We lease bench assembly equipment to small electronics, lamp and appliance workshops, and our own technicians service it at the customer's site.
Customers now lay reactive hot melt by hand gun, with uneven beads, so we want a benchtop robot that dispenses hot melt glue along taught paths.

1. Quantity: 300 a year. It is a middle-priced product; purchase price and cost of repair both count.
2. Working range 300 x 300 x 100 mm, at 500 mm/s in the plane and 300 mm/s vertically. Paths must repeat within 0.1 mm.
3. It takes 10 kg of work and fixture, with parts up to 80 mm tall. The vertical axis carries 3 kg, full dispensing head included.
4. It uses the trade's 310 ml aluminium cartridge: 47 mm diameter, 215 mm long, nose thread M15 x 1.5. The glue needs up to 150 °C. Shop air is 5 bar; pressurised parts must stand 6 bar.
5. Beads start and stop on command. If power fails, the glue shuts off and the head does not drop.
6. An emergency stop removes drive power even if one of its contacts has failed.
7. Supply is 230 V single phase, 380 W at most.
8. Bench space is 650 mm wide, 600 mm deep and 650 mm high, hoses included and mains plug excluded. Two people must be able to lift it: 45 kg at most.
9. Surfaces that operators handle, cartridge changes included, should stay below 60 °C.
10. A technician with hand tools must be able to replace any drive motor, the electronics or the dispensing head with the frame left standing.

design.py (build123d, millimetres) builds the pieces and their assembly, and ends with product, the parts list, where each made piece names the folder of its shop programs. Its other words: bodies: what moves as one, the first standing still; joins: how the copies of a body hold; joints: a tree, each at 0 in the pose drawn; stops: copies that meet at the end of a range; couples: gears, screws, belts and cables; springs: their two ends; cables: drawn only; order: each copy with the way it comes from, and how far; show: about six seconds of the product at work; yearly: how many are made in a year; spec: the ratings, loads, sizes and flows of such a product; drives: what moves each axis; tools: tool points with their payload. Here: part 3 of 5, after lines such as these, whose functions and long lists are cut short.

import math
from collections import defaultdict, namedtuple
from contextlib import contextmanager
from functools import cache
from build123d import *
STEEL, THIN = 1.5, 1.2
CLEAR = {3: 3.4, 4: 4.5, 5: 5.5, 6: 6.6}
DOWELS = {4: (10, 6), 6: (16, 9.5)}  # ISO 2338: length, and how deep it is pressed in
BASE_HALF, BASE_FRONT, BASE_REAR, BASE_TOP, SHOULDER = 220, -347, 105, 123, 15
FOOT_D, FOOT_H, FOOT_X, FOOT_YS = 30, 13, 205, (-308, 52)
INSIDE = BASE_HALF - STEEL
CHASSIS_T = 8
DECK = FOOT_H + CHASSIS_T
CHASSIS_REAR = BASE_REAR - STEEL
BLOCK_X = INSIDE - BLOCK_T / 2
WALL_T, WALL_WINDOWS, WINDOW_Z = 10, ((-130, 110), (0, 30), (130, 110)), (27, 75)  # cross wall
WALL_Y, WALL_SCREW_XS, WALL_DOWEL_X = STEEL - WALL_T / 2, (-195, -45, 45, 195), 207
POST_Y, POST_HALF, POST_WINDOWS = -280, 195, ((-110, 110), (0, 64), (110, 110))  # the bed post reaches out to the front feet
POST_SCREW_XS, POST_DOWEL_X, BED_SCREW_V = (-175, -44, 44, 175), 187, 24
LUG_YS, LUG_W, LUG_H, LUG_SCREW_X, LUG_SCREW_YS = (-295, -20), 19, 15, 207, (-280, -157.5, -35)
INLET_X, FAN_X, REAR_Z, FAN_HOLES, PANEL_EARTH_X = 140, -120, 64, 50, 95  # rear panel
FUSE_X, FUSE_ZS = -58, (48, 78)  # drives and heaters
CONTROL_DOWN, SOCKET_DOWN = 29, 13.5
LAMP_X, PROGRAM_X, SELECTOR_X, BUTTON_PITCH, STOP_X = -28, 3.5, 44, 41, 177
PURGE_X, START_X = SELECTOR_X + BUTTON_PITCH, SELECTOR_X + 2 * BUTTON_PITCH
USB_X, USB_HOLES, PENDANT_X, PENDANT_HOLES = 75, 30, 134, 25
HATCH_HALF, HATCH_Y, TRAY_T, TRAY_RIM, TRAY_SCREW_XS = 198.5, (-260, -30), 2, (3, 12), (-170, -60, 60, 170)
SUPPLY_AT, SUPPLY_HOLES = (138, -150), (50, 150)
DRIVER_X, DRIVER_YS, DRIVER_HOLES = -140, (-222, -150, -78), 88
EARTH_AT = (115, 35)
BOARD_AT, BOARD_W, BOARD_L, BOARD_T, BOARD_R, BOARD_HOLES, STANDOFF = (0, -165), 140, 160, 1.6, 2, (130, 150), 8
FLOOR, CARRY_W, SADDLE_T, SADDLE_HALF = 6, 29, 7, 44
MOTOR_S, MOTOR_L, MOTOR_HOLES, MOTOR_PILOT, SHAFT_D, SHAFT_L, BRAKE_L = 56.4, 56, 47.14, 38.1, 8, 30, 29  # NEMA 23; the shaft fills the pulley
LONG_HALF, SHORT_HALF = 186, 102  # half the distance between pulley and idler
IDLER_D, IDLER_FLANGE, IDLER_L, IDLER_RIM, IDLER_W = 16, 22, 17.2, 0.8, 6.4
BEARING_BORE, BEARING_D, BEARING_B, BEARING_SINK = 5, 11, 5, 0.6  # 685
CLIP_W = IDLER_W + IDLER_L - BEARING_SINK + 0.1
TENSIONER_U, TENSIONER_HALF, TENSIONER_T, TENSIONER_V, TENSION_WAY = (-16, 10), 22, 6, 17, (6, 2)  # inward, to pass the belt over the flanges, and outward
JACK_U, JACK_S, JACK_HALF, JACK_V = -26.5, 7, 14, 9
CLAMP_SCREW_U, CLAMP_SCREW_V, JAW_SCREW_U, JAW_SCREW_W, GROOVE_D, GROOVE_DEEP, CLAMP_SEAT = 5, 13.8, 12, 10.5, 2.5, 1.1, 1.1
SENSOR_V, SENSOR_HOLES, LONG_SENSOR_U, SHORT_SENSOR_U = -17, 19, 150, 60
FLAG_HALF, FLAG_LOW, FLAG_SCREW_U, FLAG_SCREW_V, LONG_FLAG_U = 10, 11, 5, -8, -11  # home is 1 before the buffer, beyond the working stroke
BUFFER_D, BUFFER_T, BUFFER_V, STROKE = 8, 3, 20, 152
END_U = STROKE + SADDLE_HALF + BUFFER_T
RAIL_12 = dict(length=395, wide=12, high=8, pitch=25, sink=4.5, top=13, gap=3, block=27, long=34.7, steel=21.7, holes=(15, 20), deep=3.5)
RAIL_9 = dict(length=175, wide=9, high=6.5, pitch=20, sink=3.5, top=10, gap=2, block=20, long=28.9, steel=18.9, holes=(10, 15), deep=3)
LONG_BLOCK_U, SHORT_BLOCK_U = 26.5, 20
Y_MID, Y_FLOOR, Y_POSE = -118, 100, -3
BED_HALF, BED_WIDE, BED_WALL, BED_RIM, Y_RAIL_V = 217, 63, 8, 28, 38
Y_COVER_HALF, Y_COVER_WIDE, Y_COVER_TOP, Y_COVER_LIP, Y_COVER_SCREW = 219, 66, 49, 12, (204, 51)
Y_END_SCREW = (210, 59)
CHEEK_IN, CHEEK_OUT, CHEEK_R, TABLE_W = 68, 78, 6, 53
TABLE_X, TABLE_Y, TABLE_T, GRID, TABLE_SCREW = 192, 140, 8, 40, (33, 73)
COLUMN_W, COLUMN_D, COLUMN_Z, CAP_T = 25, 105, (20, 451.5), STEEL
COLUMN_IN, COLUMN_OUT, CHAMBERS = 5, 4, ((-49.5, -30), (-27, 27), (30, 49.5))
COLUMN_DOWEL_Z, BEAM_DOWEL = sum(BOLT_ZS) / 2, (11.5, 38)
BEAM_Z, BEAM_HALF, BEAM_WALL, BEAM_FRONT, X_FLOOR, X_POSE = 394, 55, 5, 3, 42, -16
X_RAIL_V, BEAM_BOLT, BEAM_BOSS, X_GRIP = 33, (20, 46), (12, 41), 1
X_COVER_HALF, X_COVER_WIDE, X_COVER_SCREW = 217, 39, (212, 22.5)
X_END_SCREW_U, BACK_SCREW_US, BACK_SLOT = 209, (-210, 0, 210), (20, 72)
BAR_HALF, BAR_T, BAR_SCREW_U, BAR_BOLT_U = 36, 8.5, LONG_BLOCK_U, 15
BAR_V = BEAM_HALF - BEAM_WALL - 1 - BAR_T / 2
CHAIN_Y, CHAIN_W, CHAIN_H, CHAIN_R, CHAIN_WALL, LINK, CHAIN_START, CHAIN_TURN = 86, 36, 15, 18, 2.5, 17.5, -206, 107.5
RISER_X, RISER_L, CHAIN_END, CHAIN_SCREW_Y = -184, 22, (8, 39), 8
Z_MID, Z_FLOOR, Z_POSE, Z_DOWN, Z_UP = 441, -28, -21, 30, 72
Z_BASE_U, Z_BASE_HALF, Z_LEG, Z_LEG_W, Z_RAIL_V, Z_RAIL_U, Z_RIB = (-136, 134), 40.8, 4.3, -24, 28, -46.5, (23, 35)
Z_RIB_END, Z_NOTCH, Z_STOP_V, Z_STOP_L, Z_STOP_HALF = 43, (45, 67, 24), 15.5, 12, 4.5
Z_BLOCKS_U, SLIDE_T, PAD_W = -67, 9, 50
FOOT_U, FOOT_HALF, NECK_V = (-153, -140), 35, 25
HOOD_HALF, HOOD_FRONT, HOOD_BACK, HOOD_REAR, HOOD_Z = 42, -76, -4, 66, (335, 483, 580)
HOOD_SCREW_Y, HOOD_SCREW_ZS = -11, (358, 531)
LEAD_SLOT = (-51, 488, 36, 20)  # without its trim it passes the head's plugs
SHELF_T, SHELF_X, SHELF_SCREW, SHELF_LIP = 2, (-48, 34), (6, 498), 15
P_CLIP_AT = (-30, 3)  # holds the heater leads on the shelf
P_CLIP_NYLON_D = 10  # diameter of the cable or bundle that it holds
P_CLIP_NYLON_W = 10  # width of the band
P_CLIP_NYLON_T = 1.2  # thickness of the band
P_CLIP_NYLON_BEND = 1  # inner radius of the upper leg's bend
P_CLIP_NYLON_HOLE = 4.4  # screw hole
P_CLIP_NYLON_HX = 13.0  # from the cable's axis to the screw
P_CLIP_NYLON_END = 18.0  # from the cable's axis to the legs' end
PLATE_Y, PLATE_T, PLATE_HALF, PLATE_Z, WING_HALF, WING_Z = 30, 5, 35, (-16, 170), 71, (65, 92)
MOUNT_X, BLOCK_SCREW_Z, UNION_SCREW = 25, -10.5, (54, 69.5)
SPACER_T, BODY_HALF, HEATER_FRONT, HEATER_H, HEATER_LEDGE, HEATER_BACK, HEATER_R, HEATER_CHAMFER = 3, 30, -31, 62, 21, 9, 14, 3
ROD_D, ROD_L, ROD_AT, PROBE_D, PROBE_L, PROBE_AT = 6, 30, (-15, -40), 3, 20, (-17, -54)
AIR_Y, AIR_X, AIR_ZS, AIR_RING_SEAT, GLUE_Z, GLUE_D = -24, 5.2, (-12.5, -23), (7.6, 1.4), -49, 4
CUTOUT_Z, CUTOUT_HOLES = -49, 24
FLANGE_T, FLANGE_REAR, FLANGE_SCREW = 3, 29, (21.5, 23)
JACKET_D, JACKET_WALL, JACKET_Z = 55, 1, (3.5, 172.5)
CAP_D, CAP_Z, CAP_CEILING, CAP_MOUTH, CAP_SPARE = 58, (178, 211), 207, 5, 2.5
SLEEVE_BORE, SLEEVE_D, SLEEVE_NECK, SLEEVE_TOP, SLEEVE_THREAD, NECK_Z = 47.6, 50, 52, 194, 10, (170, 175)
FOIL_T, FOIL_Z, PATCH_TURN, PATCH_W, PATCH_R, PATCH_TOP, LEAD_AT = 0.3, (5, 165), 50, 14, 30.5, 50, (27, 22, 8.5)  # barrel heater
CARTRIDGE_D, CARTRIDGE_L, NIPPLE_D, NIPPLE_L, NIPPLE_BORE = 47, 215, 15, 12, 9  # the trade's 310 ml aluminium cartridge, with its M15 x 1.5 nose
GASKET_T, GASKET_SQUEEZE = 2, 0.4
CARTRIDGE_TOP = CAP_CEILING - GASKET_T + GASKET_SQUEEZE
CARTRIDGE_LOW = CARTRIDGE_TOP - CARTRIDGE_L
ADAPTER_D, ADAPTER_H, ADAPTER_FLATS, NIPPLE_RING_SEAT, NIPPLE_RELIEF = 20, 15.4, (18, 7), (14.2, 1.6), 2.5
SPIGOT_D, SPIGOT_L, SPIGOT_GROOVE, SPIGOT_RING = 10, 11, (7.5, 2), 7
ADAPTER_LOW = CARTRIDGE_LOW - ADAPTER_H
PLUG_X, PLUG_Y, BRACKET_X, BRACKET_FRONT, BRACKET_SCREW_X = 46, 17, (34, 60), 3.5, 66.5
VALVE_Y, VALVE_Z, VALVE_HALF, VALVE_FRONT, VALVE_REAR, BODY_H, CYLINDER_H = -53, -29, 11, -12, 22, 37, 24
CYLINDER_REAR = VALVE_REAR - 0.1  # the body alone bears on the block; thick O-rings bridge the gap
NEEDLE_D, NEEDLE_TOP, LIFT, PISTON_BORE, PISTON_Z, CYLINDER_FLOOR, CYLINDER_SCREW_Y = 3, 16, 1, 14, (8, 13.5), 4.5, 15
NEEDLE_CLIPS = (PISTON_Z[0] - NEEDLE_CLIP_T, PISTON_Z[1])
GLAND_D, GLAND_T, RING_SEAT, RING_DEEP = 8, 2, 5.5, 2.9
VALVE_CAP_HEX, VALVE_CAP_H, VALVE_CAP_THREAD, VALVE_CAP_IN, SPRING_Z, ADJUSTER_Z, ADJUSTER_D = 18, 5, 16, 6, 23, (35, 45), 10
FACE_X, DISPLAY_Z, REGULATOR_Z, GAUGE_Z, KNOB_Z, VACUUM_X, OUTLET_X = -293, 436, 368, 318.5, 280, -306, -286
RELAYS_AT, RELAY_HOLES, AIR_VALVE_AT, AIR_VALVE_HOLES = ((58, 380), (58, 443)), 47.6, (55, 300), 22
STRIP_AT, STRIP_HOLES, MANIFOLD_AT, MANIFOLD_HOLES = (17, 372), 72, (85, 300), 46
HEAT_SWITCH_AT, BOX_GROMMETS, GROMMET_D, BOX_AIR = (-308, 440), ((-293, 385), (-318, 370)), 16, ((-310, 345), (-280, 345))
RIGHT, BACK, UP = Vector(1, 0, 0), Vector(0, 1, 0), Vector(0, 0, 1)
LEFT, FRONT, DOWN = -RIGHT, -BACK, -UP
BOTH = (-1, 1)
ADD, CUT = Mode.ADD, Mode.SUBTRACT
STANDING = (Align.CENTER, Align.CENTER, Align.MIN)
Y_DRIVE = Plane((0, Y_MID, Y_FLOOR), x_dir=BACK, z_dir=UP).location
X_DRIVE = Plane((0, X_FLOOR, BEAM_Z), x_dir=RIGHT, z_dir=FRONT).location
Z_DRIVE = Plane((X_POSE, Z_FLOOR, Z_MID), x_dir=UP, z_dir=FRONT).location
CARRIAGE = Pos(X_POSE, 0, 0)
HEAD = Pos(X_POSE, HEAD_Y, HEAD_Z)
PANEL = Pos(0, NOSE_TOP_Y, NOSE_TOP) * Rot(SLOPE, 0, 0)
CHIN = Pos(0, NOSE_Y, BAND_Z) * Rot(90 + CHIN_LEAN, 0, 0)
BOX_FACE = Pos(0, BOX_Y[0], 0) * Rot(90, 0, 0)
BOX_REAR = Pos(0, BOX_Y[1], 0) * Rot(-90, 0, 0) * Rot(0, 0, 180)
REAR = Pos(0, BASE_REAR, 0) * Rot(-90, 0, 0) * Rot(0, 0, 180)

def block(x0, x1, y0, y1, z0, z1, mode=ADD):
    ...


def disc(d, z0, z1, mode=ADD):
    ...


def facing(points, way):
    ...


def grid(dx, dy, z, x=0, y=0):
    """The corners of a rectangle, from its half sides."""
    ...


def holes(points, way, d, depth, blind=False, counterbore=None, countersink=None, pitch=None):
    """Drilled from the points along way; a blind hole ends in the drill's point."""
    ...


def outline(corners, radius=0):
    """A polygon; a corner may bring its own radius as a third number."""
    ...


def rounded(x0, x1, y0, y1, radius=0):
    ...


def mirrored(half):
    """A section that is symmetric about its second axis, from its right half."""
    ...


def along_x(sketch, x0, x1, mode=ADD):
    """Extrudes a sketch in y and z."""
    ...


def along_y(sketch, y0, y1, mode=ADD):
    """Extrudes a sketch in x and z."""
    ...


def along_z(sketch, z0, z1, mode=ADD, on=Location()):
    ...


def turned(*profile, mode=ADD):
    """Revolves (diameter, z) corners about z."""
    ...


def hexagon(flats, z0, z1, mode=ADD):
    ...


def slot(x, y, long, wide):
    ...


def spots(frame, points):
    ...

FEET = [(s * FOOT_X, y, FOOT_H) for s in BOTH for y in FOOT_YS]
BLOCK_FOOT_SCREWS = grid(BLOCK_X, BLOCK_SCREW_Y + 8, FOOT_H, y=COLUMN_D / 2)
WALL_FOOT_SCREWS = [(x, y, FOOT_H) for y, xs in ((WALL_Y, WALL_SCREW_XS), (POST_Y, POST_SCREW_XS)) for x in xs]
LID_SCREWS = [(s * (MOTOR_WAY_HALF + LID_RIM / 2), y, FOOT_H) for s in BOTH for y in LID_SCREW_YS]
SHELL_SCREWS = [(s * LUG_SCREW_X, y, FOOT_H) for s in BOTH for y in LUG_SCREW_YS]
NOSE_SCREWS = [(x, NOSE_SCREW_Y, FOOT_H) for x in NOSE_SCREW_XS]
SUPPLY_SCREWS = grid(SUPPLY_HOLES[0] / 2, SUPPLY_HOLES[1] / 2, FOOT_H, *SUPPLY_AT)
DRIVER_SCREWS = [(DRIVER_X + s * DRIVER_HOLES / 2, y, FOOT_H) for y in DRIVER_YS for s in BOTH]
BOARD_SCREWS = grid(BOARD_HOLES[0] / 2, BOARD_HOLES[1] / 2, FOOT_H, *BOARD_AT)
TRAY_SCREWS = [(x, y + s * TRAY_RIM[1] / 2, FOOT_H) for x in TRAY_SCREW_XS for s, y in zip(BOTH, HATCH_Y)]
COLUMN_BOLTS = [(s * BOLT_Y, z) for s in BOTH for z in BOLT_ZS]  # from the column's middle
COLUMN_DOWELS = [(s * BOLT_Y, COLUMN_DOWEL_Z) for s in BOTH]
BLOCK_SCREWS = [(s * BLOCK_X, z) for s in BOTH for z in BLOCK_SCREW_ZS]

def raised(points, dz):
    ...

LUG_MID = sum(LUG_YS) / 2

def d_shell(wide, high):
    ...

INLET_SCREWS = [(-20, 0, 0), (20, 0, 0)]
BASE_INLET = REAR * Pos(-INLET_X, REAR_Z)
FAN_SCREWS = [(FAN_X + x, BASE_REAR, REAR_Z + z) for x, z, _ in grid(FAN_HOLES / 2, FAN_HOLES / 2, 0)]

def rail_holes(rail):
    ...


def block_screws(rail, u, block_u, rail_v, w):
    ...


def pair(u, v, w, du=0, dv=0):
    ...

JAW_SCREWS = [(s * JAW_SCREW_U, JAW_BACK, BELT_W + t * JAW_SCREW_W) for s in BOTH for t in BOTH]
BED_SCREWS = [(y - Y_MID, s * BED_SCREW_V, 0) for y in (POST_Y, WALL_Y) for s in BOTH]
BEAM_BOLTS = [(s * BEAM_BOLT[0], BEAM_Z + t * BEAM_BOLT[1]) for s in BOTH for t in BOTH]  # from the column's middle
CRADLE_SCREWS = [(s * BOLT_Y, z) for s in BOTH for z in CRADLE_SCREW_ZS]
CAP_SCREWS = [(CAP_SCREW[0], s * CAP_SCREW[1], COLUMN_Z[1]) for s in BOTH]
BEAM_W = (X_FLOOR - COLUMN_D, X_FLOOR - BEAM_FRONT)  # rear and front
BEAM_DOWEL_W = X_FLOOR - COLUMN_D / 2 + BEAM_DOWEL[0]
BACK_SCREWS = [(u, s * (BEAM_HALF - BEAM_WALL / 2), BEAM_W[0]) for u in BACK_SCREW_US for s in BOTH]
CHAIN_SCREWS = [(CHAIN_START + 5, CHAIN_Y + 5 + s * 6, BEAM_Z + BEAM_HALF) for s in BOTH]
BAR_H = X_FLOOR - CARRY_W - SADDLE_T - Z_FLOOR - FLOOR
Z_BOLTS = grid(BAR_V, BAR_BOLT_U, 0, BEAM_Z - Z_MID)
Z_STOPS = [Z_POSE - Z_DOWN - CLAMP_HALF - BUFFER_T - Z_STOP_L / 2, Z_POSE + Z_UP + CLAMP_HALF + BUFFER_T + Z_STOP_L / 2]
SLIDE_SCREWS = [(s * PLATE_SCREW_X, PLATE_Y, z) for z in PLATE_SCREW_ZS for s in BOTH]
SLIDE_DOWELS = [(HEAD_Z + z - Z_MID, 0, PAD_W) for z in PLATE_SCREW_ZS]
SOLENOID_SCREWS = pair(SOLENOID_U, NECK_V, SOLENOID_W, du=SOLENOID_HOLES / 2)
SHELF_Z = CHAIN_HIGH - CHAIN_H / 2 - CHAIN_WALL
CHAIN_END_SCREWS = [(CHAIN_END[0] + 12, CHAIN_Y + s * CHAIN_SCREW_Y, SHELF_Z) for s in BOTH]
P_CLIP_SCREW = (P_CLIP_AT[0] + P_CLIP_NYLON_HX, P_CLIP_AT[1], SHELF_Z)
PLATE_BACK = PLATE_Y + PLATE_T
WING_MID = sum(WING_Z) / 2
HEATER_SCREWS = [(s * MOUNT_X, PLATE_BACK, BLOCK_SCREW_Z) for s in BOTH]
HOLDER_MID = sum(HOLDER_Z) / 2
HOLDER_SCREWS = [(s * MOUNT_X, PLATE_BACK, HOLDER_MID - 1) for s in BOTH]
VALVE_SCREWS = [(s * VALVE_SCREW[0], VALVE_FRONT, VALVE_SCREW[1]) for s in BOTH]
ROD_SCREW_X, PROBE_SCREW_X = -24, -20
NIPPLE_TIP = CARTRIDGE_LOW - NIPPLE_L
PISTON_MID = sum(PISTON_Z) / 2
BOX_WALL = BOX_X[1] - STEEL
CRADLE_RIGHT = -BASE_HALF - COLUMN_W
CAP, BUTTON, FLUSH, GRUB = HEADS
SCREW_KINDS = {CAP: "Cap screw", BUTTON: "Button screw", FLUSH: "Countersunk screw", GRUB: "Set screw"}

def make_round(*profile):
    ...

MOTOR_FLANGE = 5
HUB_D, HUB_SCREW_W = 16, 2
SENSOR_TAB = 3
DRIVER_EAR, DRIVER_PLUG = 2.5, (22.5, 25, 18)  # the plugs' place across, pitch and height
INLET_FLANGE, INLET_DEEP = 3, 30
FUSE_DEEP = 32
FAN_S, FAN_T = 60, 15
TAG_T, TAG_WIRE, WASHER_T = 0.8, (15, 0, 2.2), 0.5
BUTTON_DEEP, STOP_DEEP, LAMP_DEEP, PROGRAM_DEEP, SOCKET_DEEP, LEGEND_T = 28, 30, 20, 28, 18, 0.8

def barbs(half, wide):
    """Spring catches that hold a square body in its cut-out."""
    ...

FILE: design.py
def make_usb_socket():
    with BuildPart() as socket:
        along_z(slot(0, 0, USB_HOLES + 9, 10), -8, 0)
        block(-10, 10, -5, 5, -SOCKET_DEEP, 0)
        block(-7.1, 7.1, -3.3, 3.3, 0, STEEL)
        block(-6.25, 6.25, -2.55, 2.55, -8, STEEL, CUT)  # USB A
        block(-5.5, 5.5, 0.3, 2.1, -8, STEEL - 0.5)
        holes(pair(0, 0, 0, du=USB_HOLES / 2), DOWN, 3, 8)
    return socket.part


def make_pendant_socket():
    with BuildPart() as socket:
        along_z(rounded(-15.4, 15.4, -6.25, 6.25, 1), -4, 0)
        along_z(d_shell(18.6, 9.2), -SOCKET_DEEP, 6)
        along_z(d_shell(17.6, 8.3), 0, 6, CUT)  # D-sub 9
        with Locations([(2.77 * (k - 4) / 2, 1.42 * (-1) ** k, 0) for k in range(9)]):
            Cylinder(0.5, 5, align=STANDING)
        holes(pair(0, 0, 0, du=PENDANT_HOLES / 2), DOWN, 3, 4)
    return socket.part


SOCKET_LOW, PLUG_SEAT, PLUG_TOP = -9, 5.5, 43


def make_head_socket():
    return make_round((0, SOCKET_LOW), (13, SOCKET_LOW), (13, -2.5), (19, -2.5), (19, 0), (16, 0), (16, 11.5), (13.2, 11.5), (13.2, 2), (0, 2))


def make_head_plug():
    with BuildPart() as plug:
        turned((0, 2.5), (13, 2.5), (13, 11.5), (16, 11.5), (16, PLUG_SEAT), (19, PLUG_SEAT), (19, 14), (15, 15), (15, 17), (16.5, 17), (16.5, 31), (12, 35), (12, PLUG_TOP), (0, PLUG_TOP))
        along_y(slot(0, PLUG_TOP - 4, 17, 6), -3, 3)  # cable clamp
    return plug.part


ELBOW_H, ELBOW_L = 8.5, 16


def make_elbow():
    with BuildPart() as elbow:
        disc(5, -3.5, 0)
        hexagon(8, 0, 3)
        turned((0, 3), (9.5, 3), (9.5, ELBOW_H + 5, 2), (0, ELBOW_H + 5))
        with facing([(0, 0, ELBOW_H)], RIGHT):
            disc(9, 0, ELBOW_L - 2)
            disc(7.5, ELBOW_L - 2, ELBOW_L)
        holes([(ELBOW_L, 0, ELBOW_H)], LEFT, 2.5, ELBOW_L + 1.5, counterbore=(4, 10))
        disc(2.2, -3.5, ELBOW_H, CUT)
    return elbow.part


UNION_AXIS, UNION_TOP, UNION_LOW, UNION_REAR, UNION_LUG = (23, 0), 16.5, 1.5, 16, 4  # from its screw


def make_union():
    with BuildPart() as union:
        along_y(slot(UNION_AXIS[0] / 2 - 1, 0, UNION_AXIS[0] + 6, 8), 0, UNION_LUG)
        with Locations(UNION_AXIS):
            disc(10, UNION_LOW - 5, UNION_TOP)
        with facing([(*UNION_AXIS, UNION_LOW)], BACK):
            disc(9.5, 0, UNION_REAR - UNION_AXIS[1])
        holes([(*UNION_AXIS, UNION_TOP)], DOWN, 4, UNION_TOP - UNION_LOW + 2.5)
        holes([(UNION_AXIS[0], UNION_REAR, UNION_LOW)], FRONT, 3.9, UNION_REAR - UNION_AXIS[1])
        holes([(0, 0, 0)], BACK, 3.2, UNION_LUG)
    return union.part


SOLENOID_T, SOLENOID_BOX, SOLENOID_PORT_W, SOLENOID_PORTS = 14, (-139.5, -134, -103.5, 27, 46), 32.5, (-109, -117, -125, -131)


def make_solenoid():
    _, low, high, *ws = SOLENOID_BOX
    with BuildPart() as valve:
        along_z(outline([(low, NECK_V), (high, NECK_V, 3.5), (high, NECK_V + SOLENOID_T, 1), (low, NECK_V + SOLENOID_T)]), *ws)
        holes([(u, v + SOLENOID_T, w) for u, v, w in SOLENOID_SCREWS], FRONT, 3.1, SOLENOID_T, counterbore=(5.7, 3))
        holes([(u, NECK_V, SOLENOID_PORT_W) for u in SOLENOID_PORTS[:3]], BACK, 4, 8)
    return valve.part


def make_solenoid_end():
    with BuildPart() as end:
        along_x(rounded(NECK_V + 2, NECK_V + SOLENOID_T, *SOLENOID_BOX[3:], 2), *SOLENOID_BOX[:2])
    return end.part


def make_cartridge():
    low, top, d = CARTRIDGE_LOW, CARTRIDGE_TOP, CARTRIDGE_D
    return make_round((NIPPLE_BORE, NIPPLE_TIP), (NIPPLE_D - 1.6, NIPPLE_TIP), (NIPPLE_D, NIPPLE_TIP + 0.8), (NIPPLE_D, low), (d, low, 2), (d, top), (d - 2, top), (d - 2, top - 22), (0, top - 22), (0, low + 2), (NIPPLE_BORE, low + 2))


FOIL_D, PATCH = SLEEVE_D + 2 * FOIL_T, Rot(0, 0, PATCH_TURN)
PATCH_PARTS = {"Barrel probe": (3, 15, -3), "Thermal fuse": (4, 11, 2.5)}  # diameter, length and place across; they lie on the foil


def in_patch(name):
    d, length, across = PATCH_PARTS[name]
    return PATCH * Pos(FOIL_D / 2 + d / 2 + 0.1, across, PATCH_TOP - length)


def make_barrel_heater():  # a self-adhesive etched foil round the sleeve; a silicone patch has pockets for its probe and its fuse, and holds their leads
    with BuildPart() as heater:
        disc(FOIL_D, *FOIL_Z)
        along_z(rounded(0, PATCH_R, -PATCH_W / 2, PATCH_W / 2, 2), FOIL_Z[0], PATCH_TOP, on=PATCH)
        with facing([LEAD_AT], LEFT):
            disc(7, 0, 10)
        disc(SLEEVE_D + 0.04, *FOIL_Z, CUT)
        for name, (d, length, _) in PATCH_PARTS.items():
            with Locations(in_patch(name)):
                disc(d + 0.04, 0, length, CUT)
    return heater.part


def make_lagging():
    with BuildPart() as lagging:
        disc(JACKET_D - 2 * JACKET_WALL - 0.1, *FOIL_Z)
        disc(FOIL_D + 0.04, *FOIL_Z, CUT)
        along_z(rounded(0, PATCH_R, -PATCH_W / 2 - 0.5, PATCH_W / 2 + 0.5), FOIL_Z[0], PATCH_TOP + 0.5, CUT, PATCH)
    return lagging.part


CUTOUT_EAR, CUTOUT_TAB = 0.9, (6, 0, 22)


def make_cutout():
    with BuildPart() as cutout:
        along_z(outline(mirrored([(5, -9.7, 6), (CUTOUT_HOLES / 2 + 4, -3, 2), (CUTOUT_HOLES / 2 + 4, 3, 2), (5, 9.7, 6)])), 0, CUTOUT_EAR)
        disc(16.2, 0, 4)
        disc(15, 0, 13)
        with Locations(pair(0, 0, 13, du=CUTOUT_TAB[0])):
            Box(0.8, 6.3, CUTOUT_TAB[2] - 13, align=STANDING)
        holes(pair(0, 0, 0, du=CUTOUT_HOLES / 2), UP, 3.2, CUTOUT_EAR)
    return cutout.part


def make_p_clip_nylon_band():
    r, b = P_CLIP_NYLON_D / 2 + P_CLIP_NYLON_T / 2, P_CLIP_NYLON_BEND + P_CLIP_NYLON_T / 2  # to the middle of the band: the loop, the upper leg's bend
    zl, zu = r + P_CLIP_NYLON_T / 2, 1.5 * P_CLIP_NYLON_T + 0.2
    fall = math.asin((zl - zu - b) / (r + b))
    xb = (r + b) * math.cos(fall)
    deg = math.degrees(fall)
    with BuildPart() as band:
        with BuildLine(Plane.XZ) as path:
            Line((P_CLIP_NYLON_END, P_CLIP_NYLON_T / 2), (0, P_CLIP_NYLON_T / 2))
            CenterArc((0, zl), r, -90, -270 - deg)
            CenterArc((xb, zu + b), b, 180 - deg, 90 + deg)
            Line((xb, zu), (P_CLIP_NYLON_END, zu))
        with BuildSketch(Plane(origin=(P_CLIP_NYLON_END, 0, P_CLIP_NYLON_T / 2), x_dir=(0, 1, 0), z_dir=(-1, 0, 0))):
            Rectangle(P_CLIP_NYLON_W, P_CLIP_NYLON_T)
        sweep(path=path.line)
        with Locations((P_CLIP_NYLON_HX, 0)):
            Cylinder(P_CLIP_NYLON_HOLE / 2, 10, mode=Mode.SUBTRACT)
        fillet(band.edges().filter_by(Axis.Z).group_by(Axis.X)[-1], 0.4 * P_CLIP_NYLON_W)  # the legs' rounded ends
    return band.part


CONTROLLER_DEEP, BEZEL_T, KEY_X = 80, 5, 15


def make_controller():
    with BuildPart() as controller:
        along_z(rounded(-24, 24, -24, 24, 1), 0, BEZEL_T)
        block(-22.3, 22.3, -22.3, 22.3, -CONTROLLER_DEEP, 0)
        barbs(22.5, 16)
        block(-22, 8.5, -22, 22, BEZEL_T - 1, BEZEL_T, CUT)
    return controller.part


def make_display():
    with BuildPart() as display:
        block(-22, 8.5, -22, 22, BEZEL_T - 1, BEZEL_T)
    return display.part


REGULATOR_DEEP, REGULATOR_NECK = 46, 9


def make_regulator():
    with BuildPart() as regulator:
        turned((0, -22), (30, -22), (30, -STEEL), (20, -STEEL), (20, REGULATOR_NECK), (8.04, REGULATOR_NECK), (8.04, 22), (0, 22))
        along_z(rounded(-18, 18, -18, 18, 4), -REGULATOR_DEEP, -22)
    return regulator.part


def make_regulator_knob():
    with BuildPart() as knob:
        turned((8, REGULATOR_NECK), (29, REGULATOR_NECK), (27, 29, 2), (0, 29), (0, 22.5), (8, 22.5))
        with Locations((0, 0, REGULATOR_NECK + 4)), PolarLocations(18, 8):
            Cylinder(5.5, 20, align=STANDING, mode=CUT)
    return knob.part


GAUGE_DEEP = 32


def make_gauge():
    return make_round((0, -GAUGE_DEEP), (10, -GAUGE_DEEP), (10, -20), (41, -20), (41, 0), (46, 0), (46, 2.5, 1), (41, 4), (38, 4), (38, 0.5), (0, 0.5))


def make_gauge_dial():
    with BuildPart() as dial:
        disc(38, 0.5, 1.5)
        with Locations((0, 0, 1.5)), PolarLocations(16, 21, start_angle=45, angular_range=270, endpoint=True):
            Box(3.5, 0.5, 0.6, mode=CUT)
    return dial.part


def make_gauge_hand():
    with BuildPart() as hand:
        along_z(outline([(-6, -1.2), (16, -0.25), (16, 0.25), (-6, 1.2)]), 2, 2.5)
        disc(4, 1.5, 2.8)
    return hand.part


EJECTOR_DEEP, BULKHEAD_IN, BULKHEAD_OUT, COUPLER_OUT = 36, 18, 12, 27


def make_ejector():
    return make_round((0, -EJECTOR_DEEP), (16, -EJECTOR_DEEP), (16, -STEEL), (10, -STEEL), (10, 5), (4.04, 5), (4.04, 14), (0, 14))


def make_bulkhead(coupler=False):
    with BuildPart() as bulkhead:
        hexagon(15, 0, 4)
        disc(12, -BULKHEAD_IN, BULKHEAD_OUT)
        if coupler:
            turned((0, 7), (15, 7), (15, 15), (11, 15), (11, 22), (12.5, 22), (12.5, 23), (7, 24), (7, COUPLER_OUT), (0, COUPLER_OUT))
        disc(4, -BULKHEAD_IN, COUPLER_OUT, CUT)
    return bulkhead.part


RELAY_EAR, RELAY_H, AIR_VALVE_T = 4, 23, 14


def make_heater_relay():
    with BuildPart() as relay:
        block(-22.5, 22.5, -30, 30, 0, RELAY_H)
        with Locations(pair(0, 0, RELAY_EAR, dv=27)):
            Box(10, 16, RELAY_H, align=STANDING, mode=CUT)
        with Locations(grid(14, 23, RELAY_H)):
            Box(11, 11, 4, mode=CUT)
        holes(pair(0, 0, 0, dv=RELAY_HOLES / 2), UP, CLEAR[4], RELAY_EAR)
    return relay.part


def make_air_valve():
    with BuildPart() as valve:
        block(-14, 14, -16, 16, 0, AIR_VALVE_T)
        along_y(rounded(-10, 10, 0.5, AIR_VALVE_T + 4, 3), 16, 38)
        holes(pair(0, 0, 0, dv=AIR_VALVE_HOLES / 2), UP, 4.3, AIR_VALVE_T)
    return valve.part


STRIP_H, STRIP_PITCH, STRIP_EAR, MANIFOLD_H, MANIFOLD_PITCH = 14, 8, 4, 12, 10


def make_terminal_strip():
    with BuildPart() as strip:
        along_z(slot(0, 0, 10, STRIP_HOLES + 8), 0, STRIP_EAR)
        block(-8.5, 8.5, -4 * STRIP_PITCH, 4 * STRIP_PITCH, 0, STRIP_H)
        with Locations((0, 0, STRIP_H)), GridLocations(10, STRIP_PITCH, 2, 8):
            Cylinder(2, 6, mode=CUT)
        holes(pair(0, 0, 0, dv=STRIP_HOLES / 2), UP, CLEAR[3], STRIP_EAR)
    return strip.part


def make_air_manifold():
    with BuildPart() as manifold:
        block(-7, 7, -MANIFOLD_HOLES / 2 - 4, MANIFOLD_HOLES / 2 + 4, 0, MANIFOLD_H)
        holes([(0, (k - 1.5) * MANIFOLD_PITCH, MANIFOLD_H) for k in range(4)], DOWN, 4, MANIFOLD_H - 3)
        block(-1.5, 1.5, -1.5 * MANIFOLD_PITCH, 1.5 * MANIFOLD_PITCH, 3, 5, CUT)
        holes(pair(0, 0, 0, dv=MANIFOLD_HOLES / 2), UP, CLEAR[3], MANIFOLD_H)
    return manifold.part


def make_trim(long, wide):
    """A U strip round the edge of a slot in thin sheet."""
    with BuildPart() as trim:
        along_z(slot(0, 0, long, wide), -THIN, 0)
        for low in (-THIN - 0.6, 0):
            along_z(slot(0, 0, long + 1.4, wide + 1.4), low, low + 0.6)
        along_z(slot(0, 0, long - 3, wide - 3), -THIN - 1, 1, CUT)
    return trim.part


def make_grommet():
    d = GROMMET_D
    return make_round((11.5, -4), (d, -4), (d + 2.5, -2.2), (d + 2.5, -STEEL), (d, -STEEL), (d, 0), (d + 5, 0), (d + 5, 2.5, 1), (11.5, 2.5))


def make_cable_tie(long, wide):
    with BuildPart() as tie:
        along_z(slot(0, 0, long + 1.8, wide + 1.8), -1.2, 1.2)
        block(-2, 2, wide / 2, wide / 2 + 3.5, -2, 2)
        along_z(slot(0, 0, long, wide), -2, 2, CUT)
    return tie.part


# Where each copy goes, in the order of assembly

PLACES, BODIES, JOINS = defaultdict(list), defaultdict(list, frame=[]), []
SCREWS = {}
STEPS, FRAMES, MOVERS = [[]], [Location()], ["frame"]


def toward(frame, way):
    return [round(c, 5) for c in (frame * Pos(way)).position - frame.position]


@contextmanager
def within(frame=Location(), body=None):
    FRAMES.append(FRAMES[-1] * frame)
    MOVERS.append(body or MOVERS[-1])
    yield
    FRAMES.pop()
    MOVERS.pop()


def step(names, way, travel):
    if isinstance(way, list):
        STEPS[-1].append({"put": names, "path": [toward(FRAMES[-1], move) for move in way]})
    else:
        STEPS[-1].append({"put": names, "from": toward(FRAMES[-1], way), "travel": travel})


@contextmanager
def group(name, way, travel=0):
    """What is built aside and then fitted as one."""
    STEPS.append([])
    yield
    steps = STEPS.pop()
    STEPS[-1].append({"group": name, "steps": steps})
    step(["@" + name], way, travel)


def put(piece, *places, way=UP, travel=60, join=None, body=None, same_step=False, wound=False):
    names = []
    for place in places or [Location()]:
        PLACES[piece].append(FRAMES[-1] * (place if isinstance(place, Location) else Pos(place)))
        names.append(f"{piece}-{len(PLACES[piece])}")
    BODIES[body or MOVERS[-1]] += names
    if join:
        JOINS.extend([name, last(join[0]), join[1]] for name in names)
    if same_step:
        STEPS[-1][-1]["put"] += names
    elif wound:
        STEPS[-1].append({"put": names, "in_place": "wound"})
    elif not STEPS[-1]:
        STEPS[-1].append({"put": names})
    else:
        step(names, way, travel)


def last(piece):
    return f"{piece}-{len(PLACES[piece])}"


def aimed(points, way):
    return [Plane(p, z_dir=way).location for p in points]


def screws(standard, m, length, points, way, seat=0, path=None):
    """Driven along way; the heads bear seat beyond the points."""
    name = f"{SCREW_KINDS[standard]} M{m}x{length}"
    SCREWS[name] = (standard, m, length)
    put(name, *aimed([Vector(p) + way * seat for p in points], -way), way=path or -way, travel=length + abs(seat) + 15)


def dowels(d, copy, points, way):
    """Pressed along way into the copy's seats."""
    for place in aimed([Vector(p) + way * DOWELS[d][1] for p in points], -way):
        put("Dowel" if d == 4 else "Large dowel", place, way=-way, travel=20)
        JOINS.append([last("Dowel" if d == 4 else "Large dowel"), copy, "press"])


def nut_behind(m):
    put(f"Panel nut M{m}", Pos(0, 0, -STEEL) * Rot(180, 0, 0), way=DOWN, travel=32 if m > 12 else 20)

def fit_rails(size, rail, rail_u, rail_v):
    seat = CARRY_W - rail["top"]
    put(f"Rail {size}", *pair(rail_u, 0, seat, dv=rail_v))
    screws(CAP, 3, 8, [(rail_u + u, s * rail_v, seat + rail["high"]) for u in rail_holes(rail) for s in BOTH], DOWN, rail["sink"])


def fit_motor(axis, motor, half, sensor_u):
    with group(f"{axis} motor", DOWN, 70), within(Pos(half, 0, 0)):
        put(motor, (0, 0, -FLOOR))
        with within(body=f"{axis} rotor"):
            put("Motor rotor" if motor == "Motor" else "Brake motor rotor", (0, 0, -FLOOR), same_step=True)
            put("Pulley", travel=30)
            for way, seat in ((RIGHT, SHAFT_D / 2 - 0.5), (BACK, SHAFT_D / 2)):  # one on the flat, one across it
                screws(GRUB, 4, 4, [way * (seat + 4) + UP * HUB_SCREW_W], -way)
    screws(CAP, 5, 10, grid(MOTOR_HOLES / 2, MOTOR_HOLES / 2, -FLOOR - MOTOR_FLANGE, half), UP)
    put("Home sensor", (sensor_u, SENSOR_V, 0))
    screws(CAP, 3, 8, pair(sensor_u, SENSOR_V, SENSOR_TAB, du=SENSOR_HOLES / 2), DOWN)


def fit_belt(axis, belt, half, grip, mover):
    """The belt goes on with the tensioner slid inward. It is then set to 35 N a span: enough for the rated 60 N, and within the motor's 75 N of side load."""
    bearings = [(0, 0, IDLER_W + w) for w in (BEARING_SINK, IDLER_L - BEARING_SINK - BEARING_B)]
    with within(Pos(-half, 0, 0)):
        with group(f"{axis} tensioner", UP, 60):
            put("Tensioner")
            put("Idler pin", join=("Tensioner", "press"))
            with group(f"{axis} idler", UP, 40):
                put("Idler", (0, 0, IDLER_W), body=f"{axis} idler")
                for place, way in zip(bearings, (DOWN, UP)):
                    if way == UP:
                        put("Idler spacer", (0, 0, IDLER_W + BEARING_SINK + BEARING_B), travel=20)
                    put("Bearing outer ring", place, way=way, travel=15, join=("Idler", "press"), body=f"{axis} idler")
                    put("Bearing inner ring", place, same_step=True)
            put("E-clip 4", (0, 0, CLIP_W + 0.05), way=LEFT, travel=20)
    with group(f"{axis} belt", UP, 60):
        put(belt)
        with within(Pos(grip, 0, 0), mover):
            put("Belt clamp", way=BACK, travel=20)
            put("Belt jaw", travel=40)
            screws(CAP, 3, 12, JAW_SCREWS, BACK)
    with within(Pos(-half, 0, 0)):
        put("Washer", *pair(0, 0, TENSIONER_T, dv=TENSIONER_V))
        screws(CAP, 3, 12, pair(0, 0, TENSIONER_T + WASHER_T, dv=TENSIONER_V), DOWN)
        put("Jack lug", (JACK_U, 0, 0))
        screws(CAP, 3, 12, pair(JACK_U, 0, JACK_S, dv=JACK_V), DOWN)
        screws(CAP, 3, 20, [(JACK_U - JACK_S / 2, 0, TENSIONER_T / 2)], RIGHT)


def fit_blocks(size, rail, u, block_u, rail_v, mover):
    for s in (1, -1):
        put(f"Rail block {size}", *pair(u + s * block_u, 0, CARRY_W - rail["top"], dv=rail_v), way=LEFT, travel=rail["length"], body=mover)


def fit_flag(u):
    put("Flag", (u, 0, 0), way=DOWN, travel=30)
    screws(CAP, 3, 6, pair(u, FLAG_SCREW_V, CARRY_W - THIN, du=FLAG_SCREW_U), UP)


def screw_carrier(rail, u, block_u, rail_v, grip, under_head):
    length = 6 if rail is RAIL_12 else 8
    screws(CAP, 3, length, block_screws(rail, u, block_u, rail_v, CARRY_W + under_head), DOWN)
    screws(CAP, 3, length + 2, pair(grip, CLAMP_SCREW_V, CARRY_W + under_head, du=CLAMP_SCREW_U), DOWN)


ENDS, BUFFER_W = (Location(), Rot(0, 0, 180)), CARRY_W + SADDLE_T / 2


def fit_end_blocks(piece):
    for end in ENDS:
        with within(end):
            put(piece)
            put("Buffer", *aimed(pair(END_U, 0, BUFFER_W, dv=BUFFER_V), RIGHT), way=LEFT, travel=10, join=(piece, "glue"))  # self-adhesive


def clinch(m, sheet, points, way):
    """The nuts' bodies stand on the points, toward way."""
    put(f"Clinch nut M{m}", *aimed(points, way), way=way, travel=10, join=(sheet, "press"))


TAGS = [Pos(0, 0, k * TAG_T) * Rot(0, 0, 90 * k) for k in range(3)]


def fit_earth(tags, length):
    """The metal under the tags is masked from its coat."""
    for place in TAGS[:tags]:
        put("Earth tag", place, travel=15)
    put("Lock washer", (0, 0, tags * TAG_T), travel=15)
    screws(CAP, 4, length, [(0, 0, tags * TAG_T + WASHER_T)], DOWN)


# Chassis. Screws that turn or shake (pulleys, rails, belt clamps, tensioners, head) get medium thread locker.
put("Chassis")
put("Foot", *FEET, way=DOWN, travel=12)
SIDES = [Pos(0, COLUMN_D / 2, 0) * end for end in ENDS]
put("Column block", *[side * Pos(BLOCK_X, 0, 0) for side in SIDES])
for piece, y, x in (("Cross wall", WALL_Y, WALL_DOWEL_X), ("Bed post", POST_Y, POST_DOWEL_X)):
    with within(Pos(0, y, 0)), group(piece.lower(), UP, 100):
        put(piece)
        dowels(4, last(piece), pair(0, 0, DECK, du=x), UP)
        dowels(4, last(piece), [(0, 0, Y_FLOOR - FLOOR)], DOWN)
screws(FLUSH, 5, 16, BLOCK_FOOT_SCREWS + WALL_FOOT_SCREWS, UP)
screws(CAP, 5, 20, [(x, WALL_Y - WALL_T / 2, z) for x, z in BLOCK_SCREWS], BACK)
BASE_EARTH = Pos(*EARTH_AT, DECK) * Rot(0, 0, 90)
with within(BASE_EARTH):
    fit_earth(3, 10)

# Electrics. They are wired from above while the base is open; each lead has 250 to spare, so that the tray can be let down for service.
DRIVERS = [Pos(DRIVER_X, y, FOOT_H) * Rot(0, 0, 90) for y in DRIVER_YS]
with group("tray", DOWN, 60):
    put("Tray")
    clinch(4, "Tray", raised(DRIVER_SCREWS, -TRAY_T), DOWN)
    put("Power supply", (*SUPPLY_AT, FOOT_H))
    screws(BUTTON, 4, 6, raised(SUPPLY_SCREWS, -TRAY_T), UP)
    put("Driver", *DRIVERS)
    screws(CAP, 4, 8, raised(DRIVER_SCREWS, DRIVER_EAR), DOWN)
    put("Standoff", *BOARD_SCREWS, travel=20)
    put("Nut M3", *aimed(raised(BOARD_SCREWS, -TRAY_T), DOWN), way=DOWN, travel=10)
    put("Motion board", (*BOARD_AT, FOOT_H + STANDOFF))
    screws(CAP, 3, 6, raised(BOARD_SCREWS, STANDOFF + BOARD_T), DOWN)
screws(BUTTON, 4, 8, raised(TRAY_SCREWS, -TRAY_T), UP)

# Y drive
with within(Y_DRIVE):
    with group("Y unit", UP, 100):
        put("Y bed")
        fit_rails(12, RAIL_12, 0, Y_RAIL_V)
        fit_blocks(12, RAIL_12, Y_POSE, LONG_BLOCK_U, Y_RAIL_V, "table")
        fit_motor("y", "Motor", LONG_HALF, LONG_SENSOR_U)
        fit_belt("y", "Long belt", LONG_HALF, Y_POSE, "table")
    screws(CAP, 5, 16, BED_SCREWS, DOWN)
put("Motor lid", way=DOWN, travel=20)
screws(BUTTON, 4, 8, raised(LID_SCREWS, -TRAY_T), UP)

# Shell, nose and rear panel
with group("shell", UP, 130):
    put("Shell")
    for end in ENDS:
        with within(Pos(0, LUG_MID, DECK) * end * Pos(INSIDE, 0, 0)):
            with group(f"lug {len(PLACES['Shell lug']) + 1}", DOWN, 40):
                put("Shell lug", join=("Shell", "weld"))
                clinch(4, "Shell lug", [(LUG_SCREW_X - INSIDE, y - LUG_MID, STEEL) for y in LUG_SCREW_YS], UP)
screws(FLUSH, 4, 12, SHELL_SCREWS, UP)
CONTROLS = {name: PANEL * Pos(x, -CONTROL_DOWN) for name, x in
            dict(lamp=LAMP_X, program=PROGRAM_X, selector=SELECTOR_X, purge=PURGE_X, start=START_X, stop=STOP_X).items()}
SOCKETS = {name: CHIN * Pos(x, -SOCKET_DOWN, -STEEL) for name, x in dict(usb=USB_X, pendant=PENDANT_X).items()}
with group("nose", FRONT, 90):
    put("Nose")
    clinch(4, "Nose", raised(NOSE_SCREWS, CHASSIS_T + STEEL), UP)
    put("Right cheek", way=RIGHT, travel=30, join=("Nose", "weld"))
    put("Left cheek", way=LEFT, travel=30, join=("Nose", "weld"))
    with within(CONTROLS["lamp"]):
        put("Lamp")
        nut_behind(8)
    with within(CONTROLS["program"]):
        put("Program switch", join=("Nose", "snap"))
        put("Program wheel", *pair(0, 0, 0, du=3.8), same_step=True)
    for name, body, cap in (("selector", "Selector", "Selector knob"), ("purge", "Purge button", "Purge cap"), ("start", "Start button", "Start cap")):
        with within(CONTROLS[name]):
            put(body)
            put(cap, same_step=True)
            nut_behind(22)
    with within(CONTROLS["stop"]):
        put("Stop legend")
        put("Emergency stop")
        put("Stop head", same_step=True)
        nut_behind(16)
    with within(SOCKETS["usb"]):
        put("USB socket", way=DOWN, travel=12)
        screws(BUTTON, 3, 6, pair(0, 0, STEEL, du=USB_HOLES / 2), DOWN)
    with within(SOCKETS["pendant"]):
        put("Pendant socket", way=DOWN, travel=12)
        put("Jack screw", *pair(0, 0, STEEL, du=PENDANT_HOLES / 2), travel=15)
screws(FLUSH, 4, 12, NOSE_SCREWS, UP)
PANEL_EARTH = Plane((PANEL_EARTH_X, CHASSIS_REAR, REAR_Z), x_dir=LEFT, z_dir=FRONT).location
FUSES = [REAR * Pos(-FUSE_X, z) for z in FUSE_ZS]
with group("rear panel", BACK, 60):
    put("Rear panel")
    clinch(3, "Rear panel", spots(BASE_INLET, raised(INLET_SCREWS, -STEEL)), FRONT)
    clinch(4, "Rear panel", [(PANEL_EARTH_X, BASE_REAR, REAR_Z)], BACK)
    with within(PANEL_EARTH):
        fit_earth(1, 6)
    with within(BASE_INLET):
        put("Mains inlet")
        screws(FLUSH, 3, 8, raised(INLET_SCREWS, INLET_FLANGE), DOWN)
    for place in FUSES:
        with within(place):
            put("Fuse holder")
            put("Panel nut M12", Pos(0, 0, -STEEL) * Rot(180, 0, 0), way=DOWN, travel=FUSE_DEEP)
    put("Fan", *aimed([(FAN_X, CHASSIS_REAR, REAR_Z)], FRONT), way=FRONT)
    screws(BUTTON, 4, 20, FAN_SCREWS, FRONT)
    put("Nut M4", *aimed([(x, CHASSIS_REAR - FAN_T, z) for x, _, z in FAN_SCREWS], FRONT), way=FRONT, travel=15)
screws(BUTTON, 5, 10, [(x, BASE_REAR, z) for x, z in BLOCK_SCREWS], FRONT)

# Y saddle and cover
with within(Y_DRIVE):
    with within(Pos(Y_POSE, 0, 0), "table"):
        with group("Y saddle", UP, 60):
            put("Y saddle")
            fit_flag(LONG_FLAG_U)
            dowels(4, "Y saddle-1", pair(0, 0, TABLE_W, dv=TABLE_SCREW[1]), DOWN)
        screw_carrier(RAIL_12, 0, LONG_BLOCK_U, Y_RAIL_V, 0, SADDLE_T - 4)
    fit_end_blocks("Y end block")
    screws(CAP, 4, 20, grid(*Y_END_SCREW, Y_COVER_TOP - THIN), DOWN, 14)
    put("Y cover")
    screws(BUTTON, 4, 8, grid(*Y_COVER_SCREW, Y_COVER_TOP), DOWN)

# Bridge and X drive. The beam is pushed onto the left column, and the right column onto both.
COLUMNS = [side * Pos(BASE_HALF, 0, 0) for side in SIDES]


def fit_column(k):
    with within(COLUMNS[k]):
        dowels(6, f"Column block-{k + 1}", [(-STEEL, y, z) for y, z in COLUMN_DOWELS], LEFT)
        put("Column", way=RIGHT)
        screws(CAP, 6, 20, [(COLUMN_W, y, z) for y, z in COLUMN_BOLTS], LEFT, COLUMN_W - COLUMN_IN)


def bolt_beam(k):
    with within(COLUMNS[k]):
        screws(CAP, 6, 16, [(COLUMN_W, y, z) for y, z in BEAM_BOLTS], LEFT, COLUMN_W - COLUMN_IN)
        put("Column cap", (0, 0, COLUMN_Z[1]))
        screws(BUTTON, 3, 8, raised(CAP_SCREWS, CAP_T), DOWN)


fit_column(1)
with within(X_DRIVE), group("beam", RIGHT, 30):
    put("Beam")
    for s in BOTH:
        dowels(6, "Beam-1", pair(s * BASE_HALF, 0, BEAM_DOWEL_W, dv=BEAM_DOWEL[1]), LEFT * s)
    fit_rails(12, RAIL_12, 0, X_RAIL_V)
    fit_blocks(12, RAIL_12, X_POSE, LONG_BLOCK_U, X_RAIL_V, "carriage")
    fit_motor("x", "Motor", LONG_HALF, LONG_SENSOR_U)
    fit_belt("x", "Long belt", LONG_HALF, X_POSE + X_GRIP, "carriage")
    with within(Pos(X_POSE, 0, 0), "carriage"):
        with group("X saddle", UP, 60):
            put("X saddle")
            fit_flag(LONG_FLAG_U)
        screw_carrier(RAIL_12, 0, LONG_BLOCK_U, X_RAIL_V, X_GRIP, SADDLE_T - 4)
        for s in BOTH:
            with within(Pos(0, s * BAR_V, CARRY_W + SADDLE_T)), group(f"bar {len(PLACES['Carriage bar']) + 1}", UP, 60):
                put("Carriage bar")
                dowels(4, last("Carriage bar"), [(0, 0, 0)], UP)
                dowels(4, last("Carriage bar"), [(0, 0, BAR_H)], DOWN)
        screws(CAP, 3, 20, grid(BAR_SCREW_U, BAR_V, CARRY_W + SADDLE_T + BAR_H), DOWN, BAR_H - 14)
    fit_end_blocks("X end block")
    screws(CAP, 4, 16, grid(X_END_SCREW_U, X_RAIL_V, BEAM_W[1] - THIN), DOWN, 12)
    put("Beam cover")
    screws(BUTTON, 4, 8, grid(*X_COVER_SCREW, BEAM_W[1]), DOWN)
bolt_beam(1)
fit_column(0)
bolt_beam(0)

# Z drive, chain and cover
with within(Z_DRIVE, "carriage"):
    with group("Z base", UP, 160):
        put("Z base")
        fit_rails(9, RAIL_9, Z_RAIL_U, Z_RAIL_V)
        fit_motor("z", "Brake motor", SHORT_HALF, SHORT_SENSOR_U)
        for u, end in zip(Z_STOPS, ENDS[::-1]):
            with within(Pos(u, Z_STOP_V, 0) * end):
                put("Z stop")
                screws(CAP, 4, 20, [(0, 0, 15)], DOWN)
                put("Buffer", *aimed([(-Z_STOP_L / 2, 0, 8)], RIGHT), way=LEFT, travel=10, join=("Z stop", "glue"))
        with within(Z_DRIVE.inverse() * CARRIAGE):
            with group("chain bracket", BACK, 60):
                put("Chain bracket")
                clinch(3, "Chain bracket", raised(CHAIN_END_SCREWS, -SHELF_T), DOWN)
                clinch(4, "Chain bracket", raised([P_CLIP_SCREW], -SHELF_T), DOWN)
                put("Cable clip", (*P_CLIP_AT, SHELF_Z), travel=20)  # it is closed on the two heater leads on the bench
                screws(BUTTON, 4, 8, raised([P_CLIP_SCREW], 2 * P_CLIP_NYLON_T + 0.2), DOWN)
            screws(CAP, 3, 8, [(s * SHELF_SCREW[0], Z_FLOOR + FLOOR + SHELF_T, SHELF_SCREW[1]) for s in BOTH], FRONT)
    screws(FLUSH, 4, 16, Z_BOLTS, DOWN)
    fit_belt("z", "Short belt", SHORT_HALF, Z_POSE, "head")
    fit_blocks(9, RAIL_9, Z_BLOCKS_U, SHORT_BLOCK_U, Z_RAIL_V, "head")
    with within(body="head"):
        with group("Z slide", UP, 60):
            put("Z slide")
            dowels(4, "Z slide-1", SLIDE_DOWELS, DOWN)
            fit_flag(Z_POSE)
            put("Solenoid valve", way=BACK)
            put("Solenoid end", same_step=True, join=("Solenoid valve", "glue"))
            screws(CAP, 3, 16, SOLENOID_SCREWS, FRONT, 3 - SOLENOID_T)
        screw_carrier(RAIL_9, Z_BLOCKS_U, SHORT_BLOCK_U, Z_RAIL_V, Z_POSE, SLIDE_T - 3.5)
put("Chain run", (0, CHAIN_Y, 0), way=BACK)
put("Chain bend", (0, CHAIN_Y, 0), body="chain bend", same_step=True)
put("Chain end", (X_POSE, CHAIN_Y, 0), body="carriage", same_step=True)
screws(FLUSH, 3, 8, raised(CHAIN_SCREWS, CHAIN_WALL), DOWN)
with within(X_DRIVE):
    put("Beam back", way=DOWN)
    put("Back trim", Pos(RISER_X, 0, BEAM_W[0]), way=DOWN, travel=10)
    screws(BUTTON, 3, 6, raised(BACK_SCREWS, -THIN), UP)
with within(CARRIAGE, "carriage"):
    screws(FLUSH, 3, 6, raised(CHAIN_END_SCREWS, CHAIN_WALL), DOWN)
    with group("Z cover", UP, 260):
        put("Z cover")
        put("Z lid", travel=90, join=("Z cover", "weld"))
    for s in BOTH:
        put("Hood trim", Plane((s * HOOD_HALF, *LEAD_SLOT[:2]), x_dir=BACK, z_dir=RIGHT * s).location, way=RIGHT * s, travel=10)
        screws(BUTTON, 3, 5, [(s * HOOD_HALF, HOOD_SCREW_Y, z) for z in HOOD_SCREW_ZS], LEFT * s)

# Head
ELBOW_DIP = 20
ELBOWS = [Plane((BODY_HALF, AIR_Y, z), x_dir=BACK.rotate(Axis.X, -ELBOW_DIP), z_dir=RIGHT).location for z in AIR_ZS]
CAP_ELBOW = Pos(0, 0, CAP_Z[1]) * Rot(0, 0, 15)
PLUGS = [Pos(s * PLUG_X, PLUG_Y, WING_Z[1] - THIN) for s in BOTH]
UNION = Pos(UNION_SCREW[0], PLATE_BACK, UNION_SCREW[1])
ROD, PROBE = aimed([(-BODY_HALF, *ROD_AT), (-BODY_HALF, *PROBE_AT)], LEFT)
CUTOUT = Plane((0, HEATER_BACK, CUTOUT_Z), x_dir=RIGHT, z_dir=BACK).location
TIE, TIE_WAY = Vector(-50, 23, 186), UP.rotate(Axis.X, -40)  # where the plugs' leads part
LOOP = [Vector(-81, 8, 4), Vector(-81, -10, -37)]  # the heater's lead, with the probe's beside it
AIR_RING_Y = HEATER_FRONT + (AIR_RING_SEAT[1] - VALVE_REAR + CYLINDER_REAR) / 2
with within(HEAD, "head"):
    with group("head", FRONT, 120):
        put("Heater block")
        put("Cartridge heater", ROD, way=LEFT)
        screws(GRUB, 4, 10, [(ROD_SCREW_X, ROD_AT[0] + ROD_D / 2 + 10, ROD_AT[1])], FRONT)
        put("Probe", PROBE, way=LEFT)
        screws(GRUB, 3, 8, [(PROBE_SCREW_X, PROBE_AT[0], PROBE_AT[1] - PROBE_D / 2 - 8)], UP)
        with within(CUTOUT):
            put("Thermal cut-out", travel=40)
            screws(CAP, 3, 6, pair(0, 0, CUTOUT_EAR, du=CUTOUT_HOLES / 2), DOWN)
        put("Elbow", *ELBOWS, way=RIGHT, travel=15)
        put("Barrel sleeve", travel=20)
        put("Barrel flange", travel=200)
        screws(FLUSH, 3, 8, grid(*FLANGE_SCREW, FLANGE_T), DOWN)
        put("Barrel heater", wound=True, join=("Barrel sleeve", "glue"))
        for name in PATCH_PARTS:
            put(name, in_patch(name), travel=20, join=("Barrel heater", "glue"))  # potted in silicone
        put("Lagging", wound=True, join=("Barrel heater", "glue"))
        put("Barrel jacket", PATCH, travel=200)
        put("Barrel holder", travel=40)
        screws(GRUB, 4, 6, [(0, -JACKET_D / 2 - 6, HOLDER_MID)], BACK)
        put("Heat spacer", way=BACK, travel=20)
        with group("back plate", BACK, 40):
            put("Back plate")
            put("Union", UNION, way=BACK)
            put("Union collar", UNION * Pos(*UNION_AXIS, UNION_TOP), same_step=True)
            screws(CAP, 3, 12, spots(UNION, [(0, UNION_LUG, 0)]), FRONT)
            put("Nut M3", *aimed(spots(UNION, [(0, -PLATE_T, 0)]), FRONT), way=FRONT, travel=10)
        screws(FLUSH, 4, 16, HEATER_SCREWS, FRONT)
        screws(FLUSH, 4, 12, HOLDER_SCREWS, FRONT)
        put("O-ring 5x1.5", *aimed([(0, HEATER_FRONT + 0.575, GLUE_Z)], FRONT), way=FRONT, travel=15)
        put("O-ring 3x2", *aimed([(AIR_X, AIR_RING_Y, z) for z in AIR_ZS], FRONT), way=FRONT, travel=15)
        with within(Pos(0, VALVE_Y, VALVE_Z)):
            with group("valve", FRONT, 40):
                put("Valve body")
                put("O-ring 8x1", (0, 0, 0.375 - BODY_H), way=DOWN, travel=15)
                put("Valve seat", way=DOWN, travel=20)
                put("Nozzle", way=DOWN, travel=20)
                put("Nozzle nut", way=DOWN, travel=20)
                put("O-ring 3x1.5", (0, 0, -(RING_DEEP + GLAND_T / 2) / 2), travel=15)
                put("Seal gland", travel=15)
                with group("cylinder", UP, 20):
                    put("Valve cylinder")
                    put("O-ring 3x1.5", (0, 0, (RING_DEEP + GLAND_T / 2) / 2), way=DOWN, travel=15)
                screws(CAP, 4, 25, [(0, CYLINDER_SCREW_Y, CYLINDER_H)], DOWN, 4)
                with within(body="needle"), group("needle", UP, 80):
                    put("Needle")
                    put("E-clip 2.3", (0, 0, NEEDLE_CLIPS[0]), way=LEFT, travel=10)
                    put("Piston", travel=15, join=("Needle", "press"))
                    put("E-clip 2.3", (0, 0, NEEDLE_CLIPS[1]), way=LEFT, travel=10)
                    put("O-ring 11x1.5", (0, 0, PISTON_MID), travel=15)
                put("Valve spring", (0, 0, PISTON_Z[1]), travel=20)
                put("O-ring 15x1", (0, 0, CYLINDER_H - 0.375), travel=15)
                put("Valve cap", travel=15)
                with group("adjuster", UP, 25):
                    put("Stroke adjuster")
                    put("Lock nut", (0, 0, CYLINDER_H + VALVE_CAP_H), way=DOWN, travel=25)
            screws(CAP, 4, 40, VALVE_SCREWS, BACK)
        for s, side, plug, socket in zip(BOTH, ("Left", "Right"), PLUGS, ("Head socket", "Barrel socket")):
            with group(f"{side} socket", FRONT, 80):
                put(f"{side} plug bracket")
                put(socket, plug, way=DOWN)
                put("Socket nut", plug * Pos(0, 0, THIN), travel=20)
            screws(BUTTON, 3, 10, [(s * BRACKET_SCREW_X, PLATE_Y - THIN, WING_MID)], BACK)
            for piece, y in (("Washer", PLATE_BACK), ("Nut M3", PLATE_BACK + WASHER_T)):
                put(piece, *aimed([(s * BRACKET_SCREW_X, y, WING_MID)], BACK), way=BACK, travel=10)
    for point in SLIDE_SCREWS:  # they are set in from the side, behind the jacket
        screws(BUTTON, 4, 10, [point], BACK, path=[FRONT * 11, UP * 22, RIGHT * math.copysign(60, point[0])])
    for piece, plug in zip(("Head plug", "Barrel plug"), PLUGS):
        put(piece, plug, travel=20)
    with group("cartridge", UP, 240):
        put("Glue cartridge")
        with group("adapter", DOWN, 20):
            put("Barrel adapter")
            put("O-ring 10x2", (0, 0, NIPPLE_TIP - NIPPLE_RING_SEAT[1] / 2), travel=20)
            put("O-ring 7x1.5", (0, 0, ADAPTER_LOW - SPIGOT_RING), way=DOWN, travel=10)
    with group("cap", UP, 40):
        put("Barrel cap")
        put("Cap gasket", (0, 0, CAP_CEILING - GASKET_T), way=DOWN, travel=40)
        put("Elbow", CAP_ELBOW, travel=15)
    put("Cable tie", Plane(TIE, x_dir=RIGHT, z_dir=-TIE_WAY).location, way=LEFT, travel=20)
    put("Black cable tie", Plane(sum(LOOP, Vector()) / 2 + LEFT * 1.3, x_dir=RIGHT, z_dir=LOOP[0] - LOOP[1]).location, way=LEFT, travel=20)

# Table
with within(Y_DRIVE * Pos(Y_POSE, 0, 0), "table"):
    put("Table", travel=20)
    screws(CAP, 4, 10, grid(*TABLE_SCREW, TABLE_W + TABLE_T), DOWN, 4.2)

# Side box
DISPLAY, REGULATOR, GAUGE = [BOX_FACE * Pos(FACE_X, z) for z in (DISPLAY_Z, REGULATOR_Z, GAUGE_Z)]
EJECTOR, OUTLET = [BOX_FACE * Pos(x, KNOB_Z) for x in (VACUUM_X, OUTLET_X)]
HEAT_SWITCH, AIR_IN, AIR_OUT, *GROMMETS = [BOX_REAR * Pos(-x, z) for x, z in (HEAT_SWITCH_AT, *BOX_AIR, *BOX_GROMMETS)]
AIR_VALVE, STRIP, MANIFOLD, *RELAYS = [Plane((BOX_WALL, y, z), x_dir=FRONT, z_dir=LEFT).location for y, z in (AIR_VALVE_AT, STRIP_AT, MANIFOLD_AT, *RELAYS_AT)]
put("Cradle", way=LEFT)
screws(BUTTON, 4, 6, [(CRADLE_RIGHT - STEEL, COLUMN_D / 2 + y, z) for y, z in CRADLE_SCREWS], RIGHT)
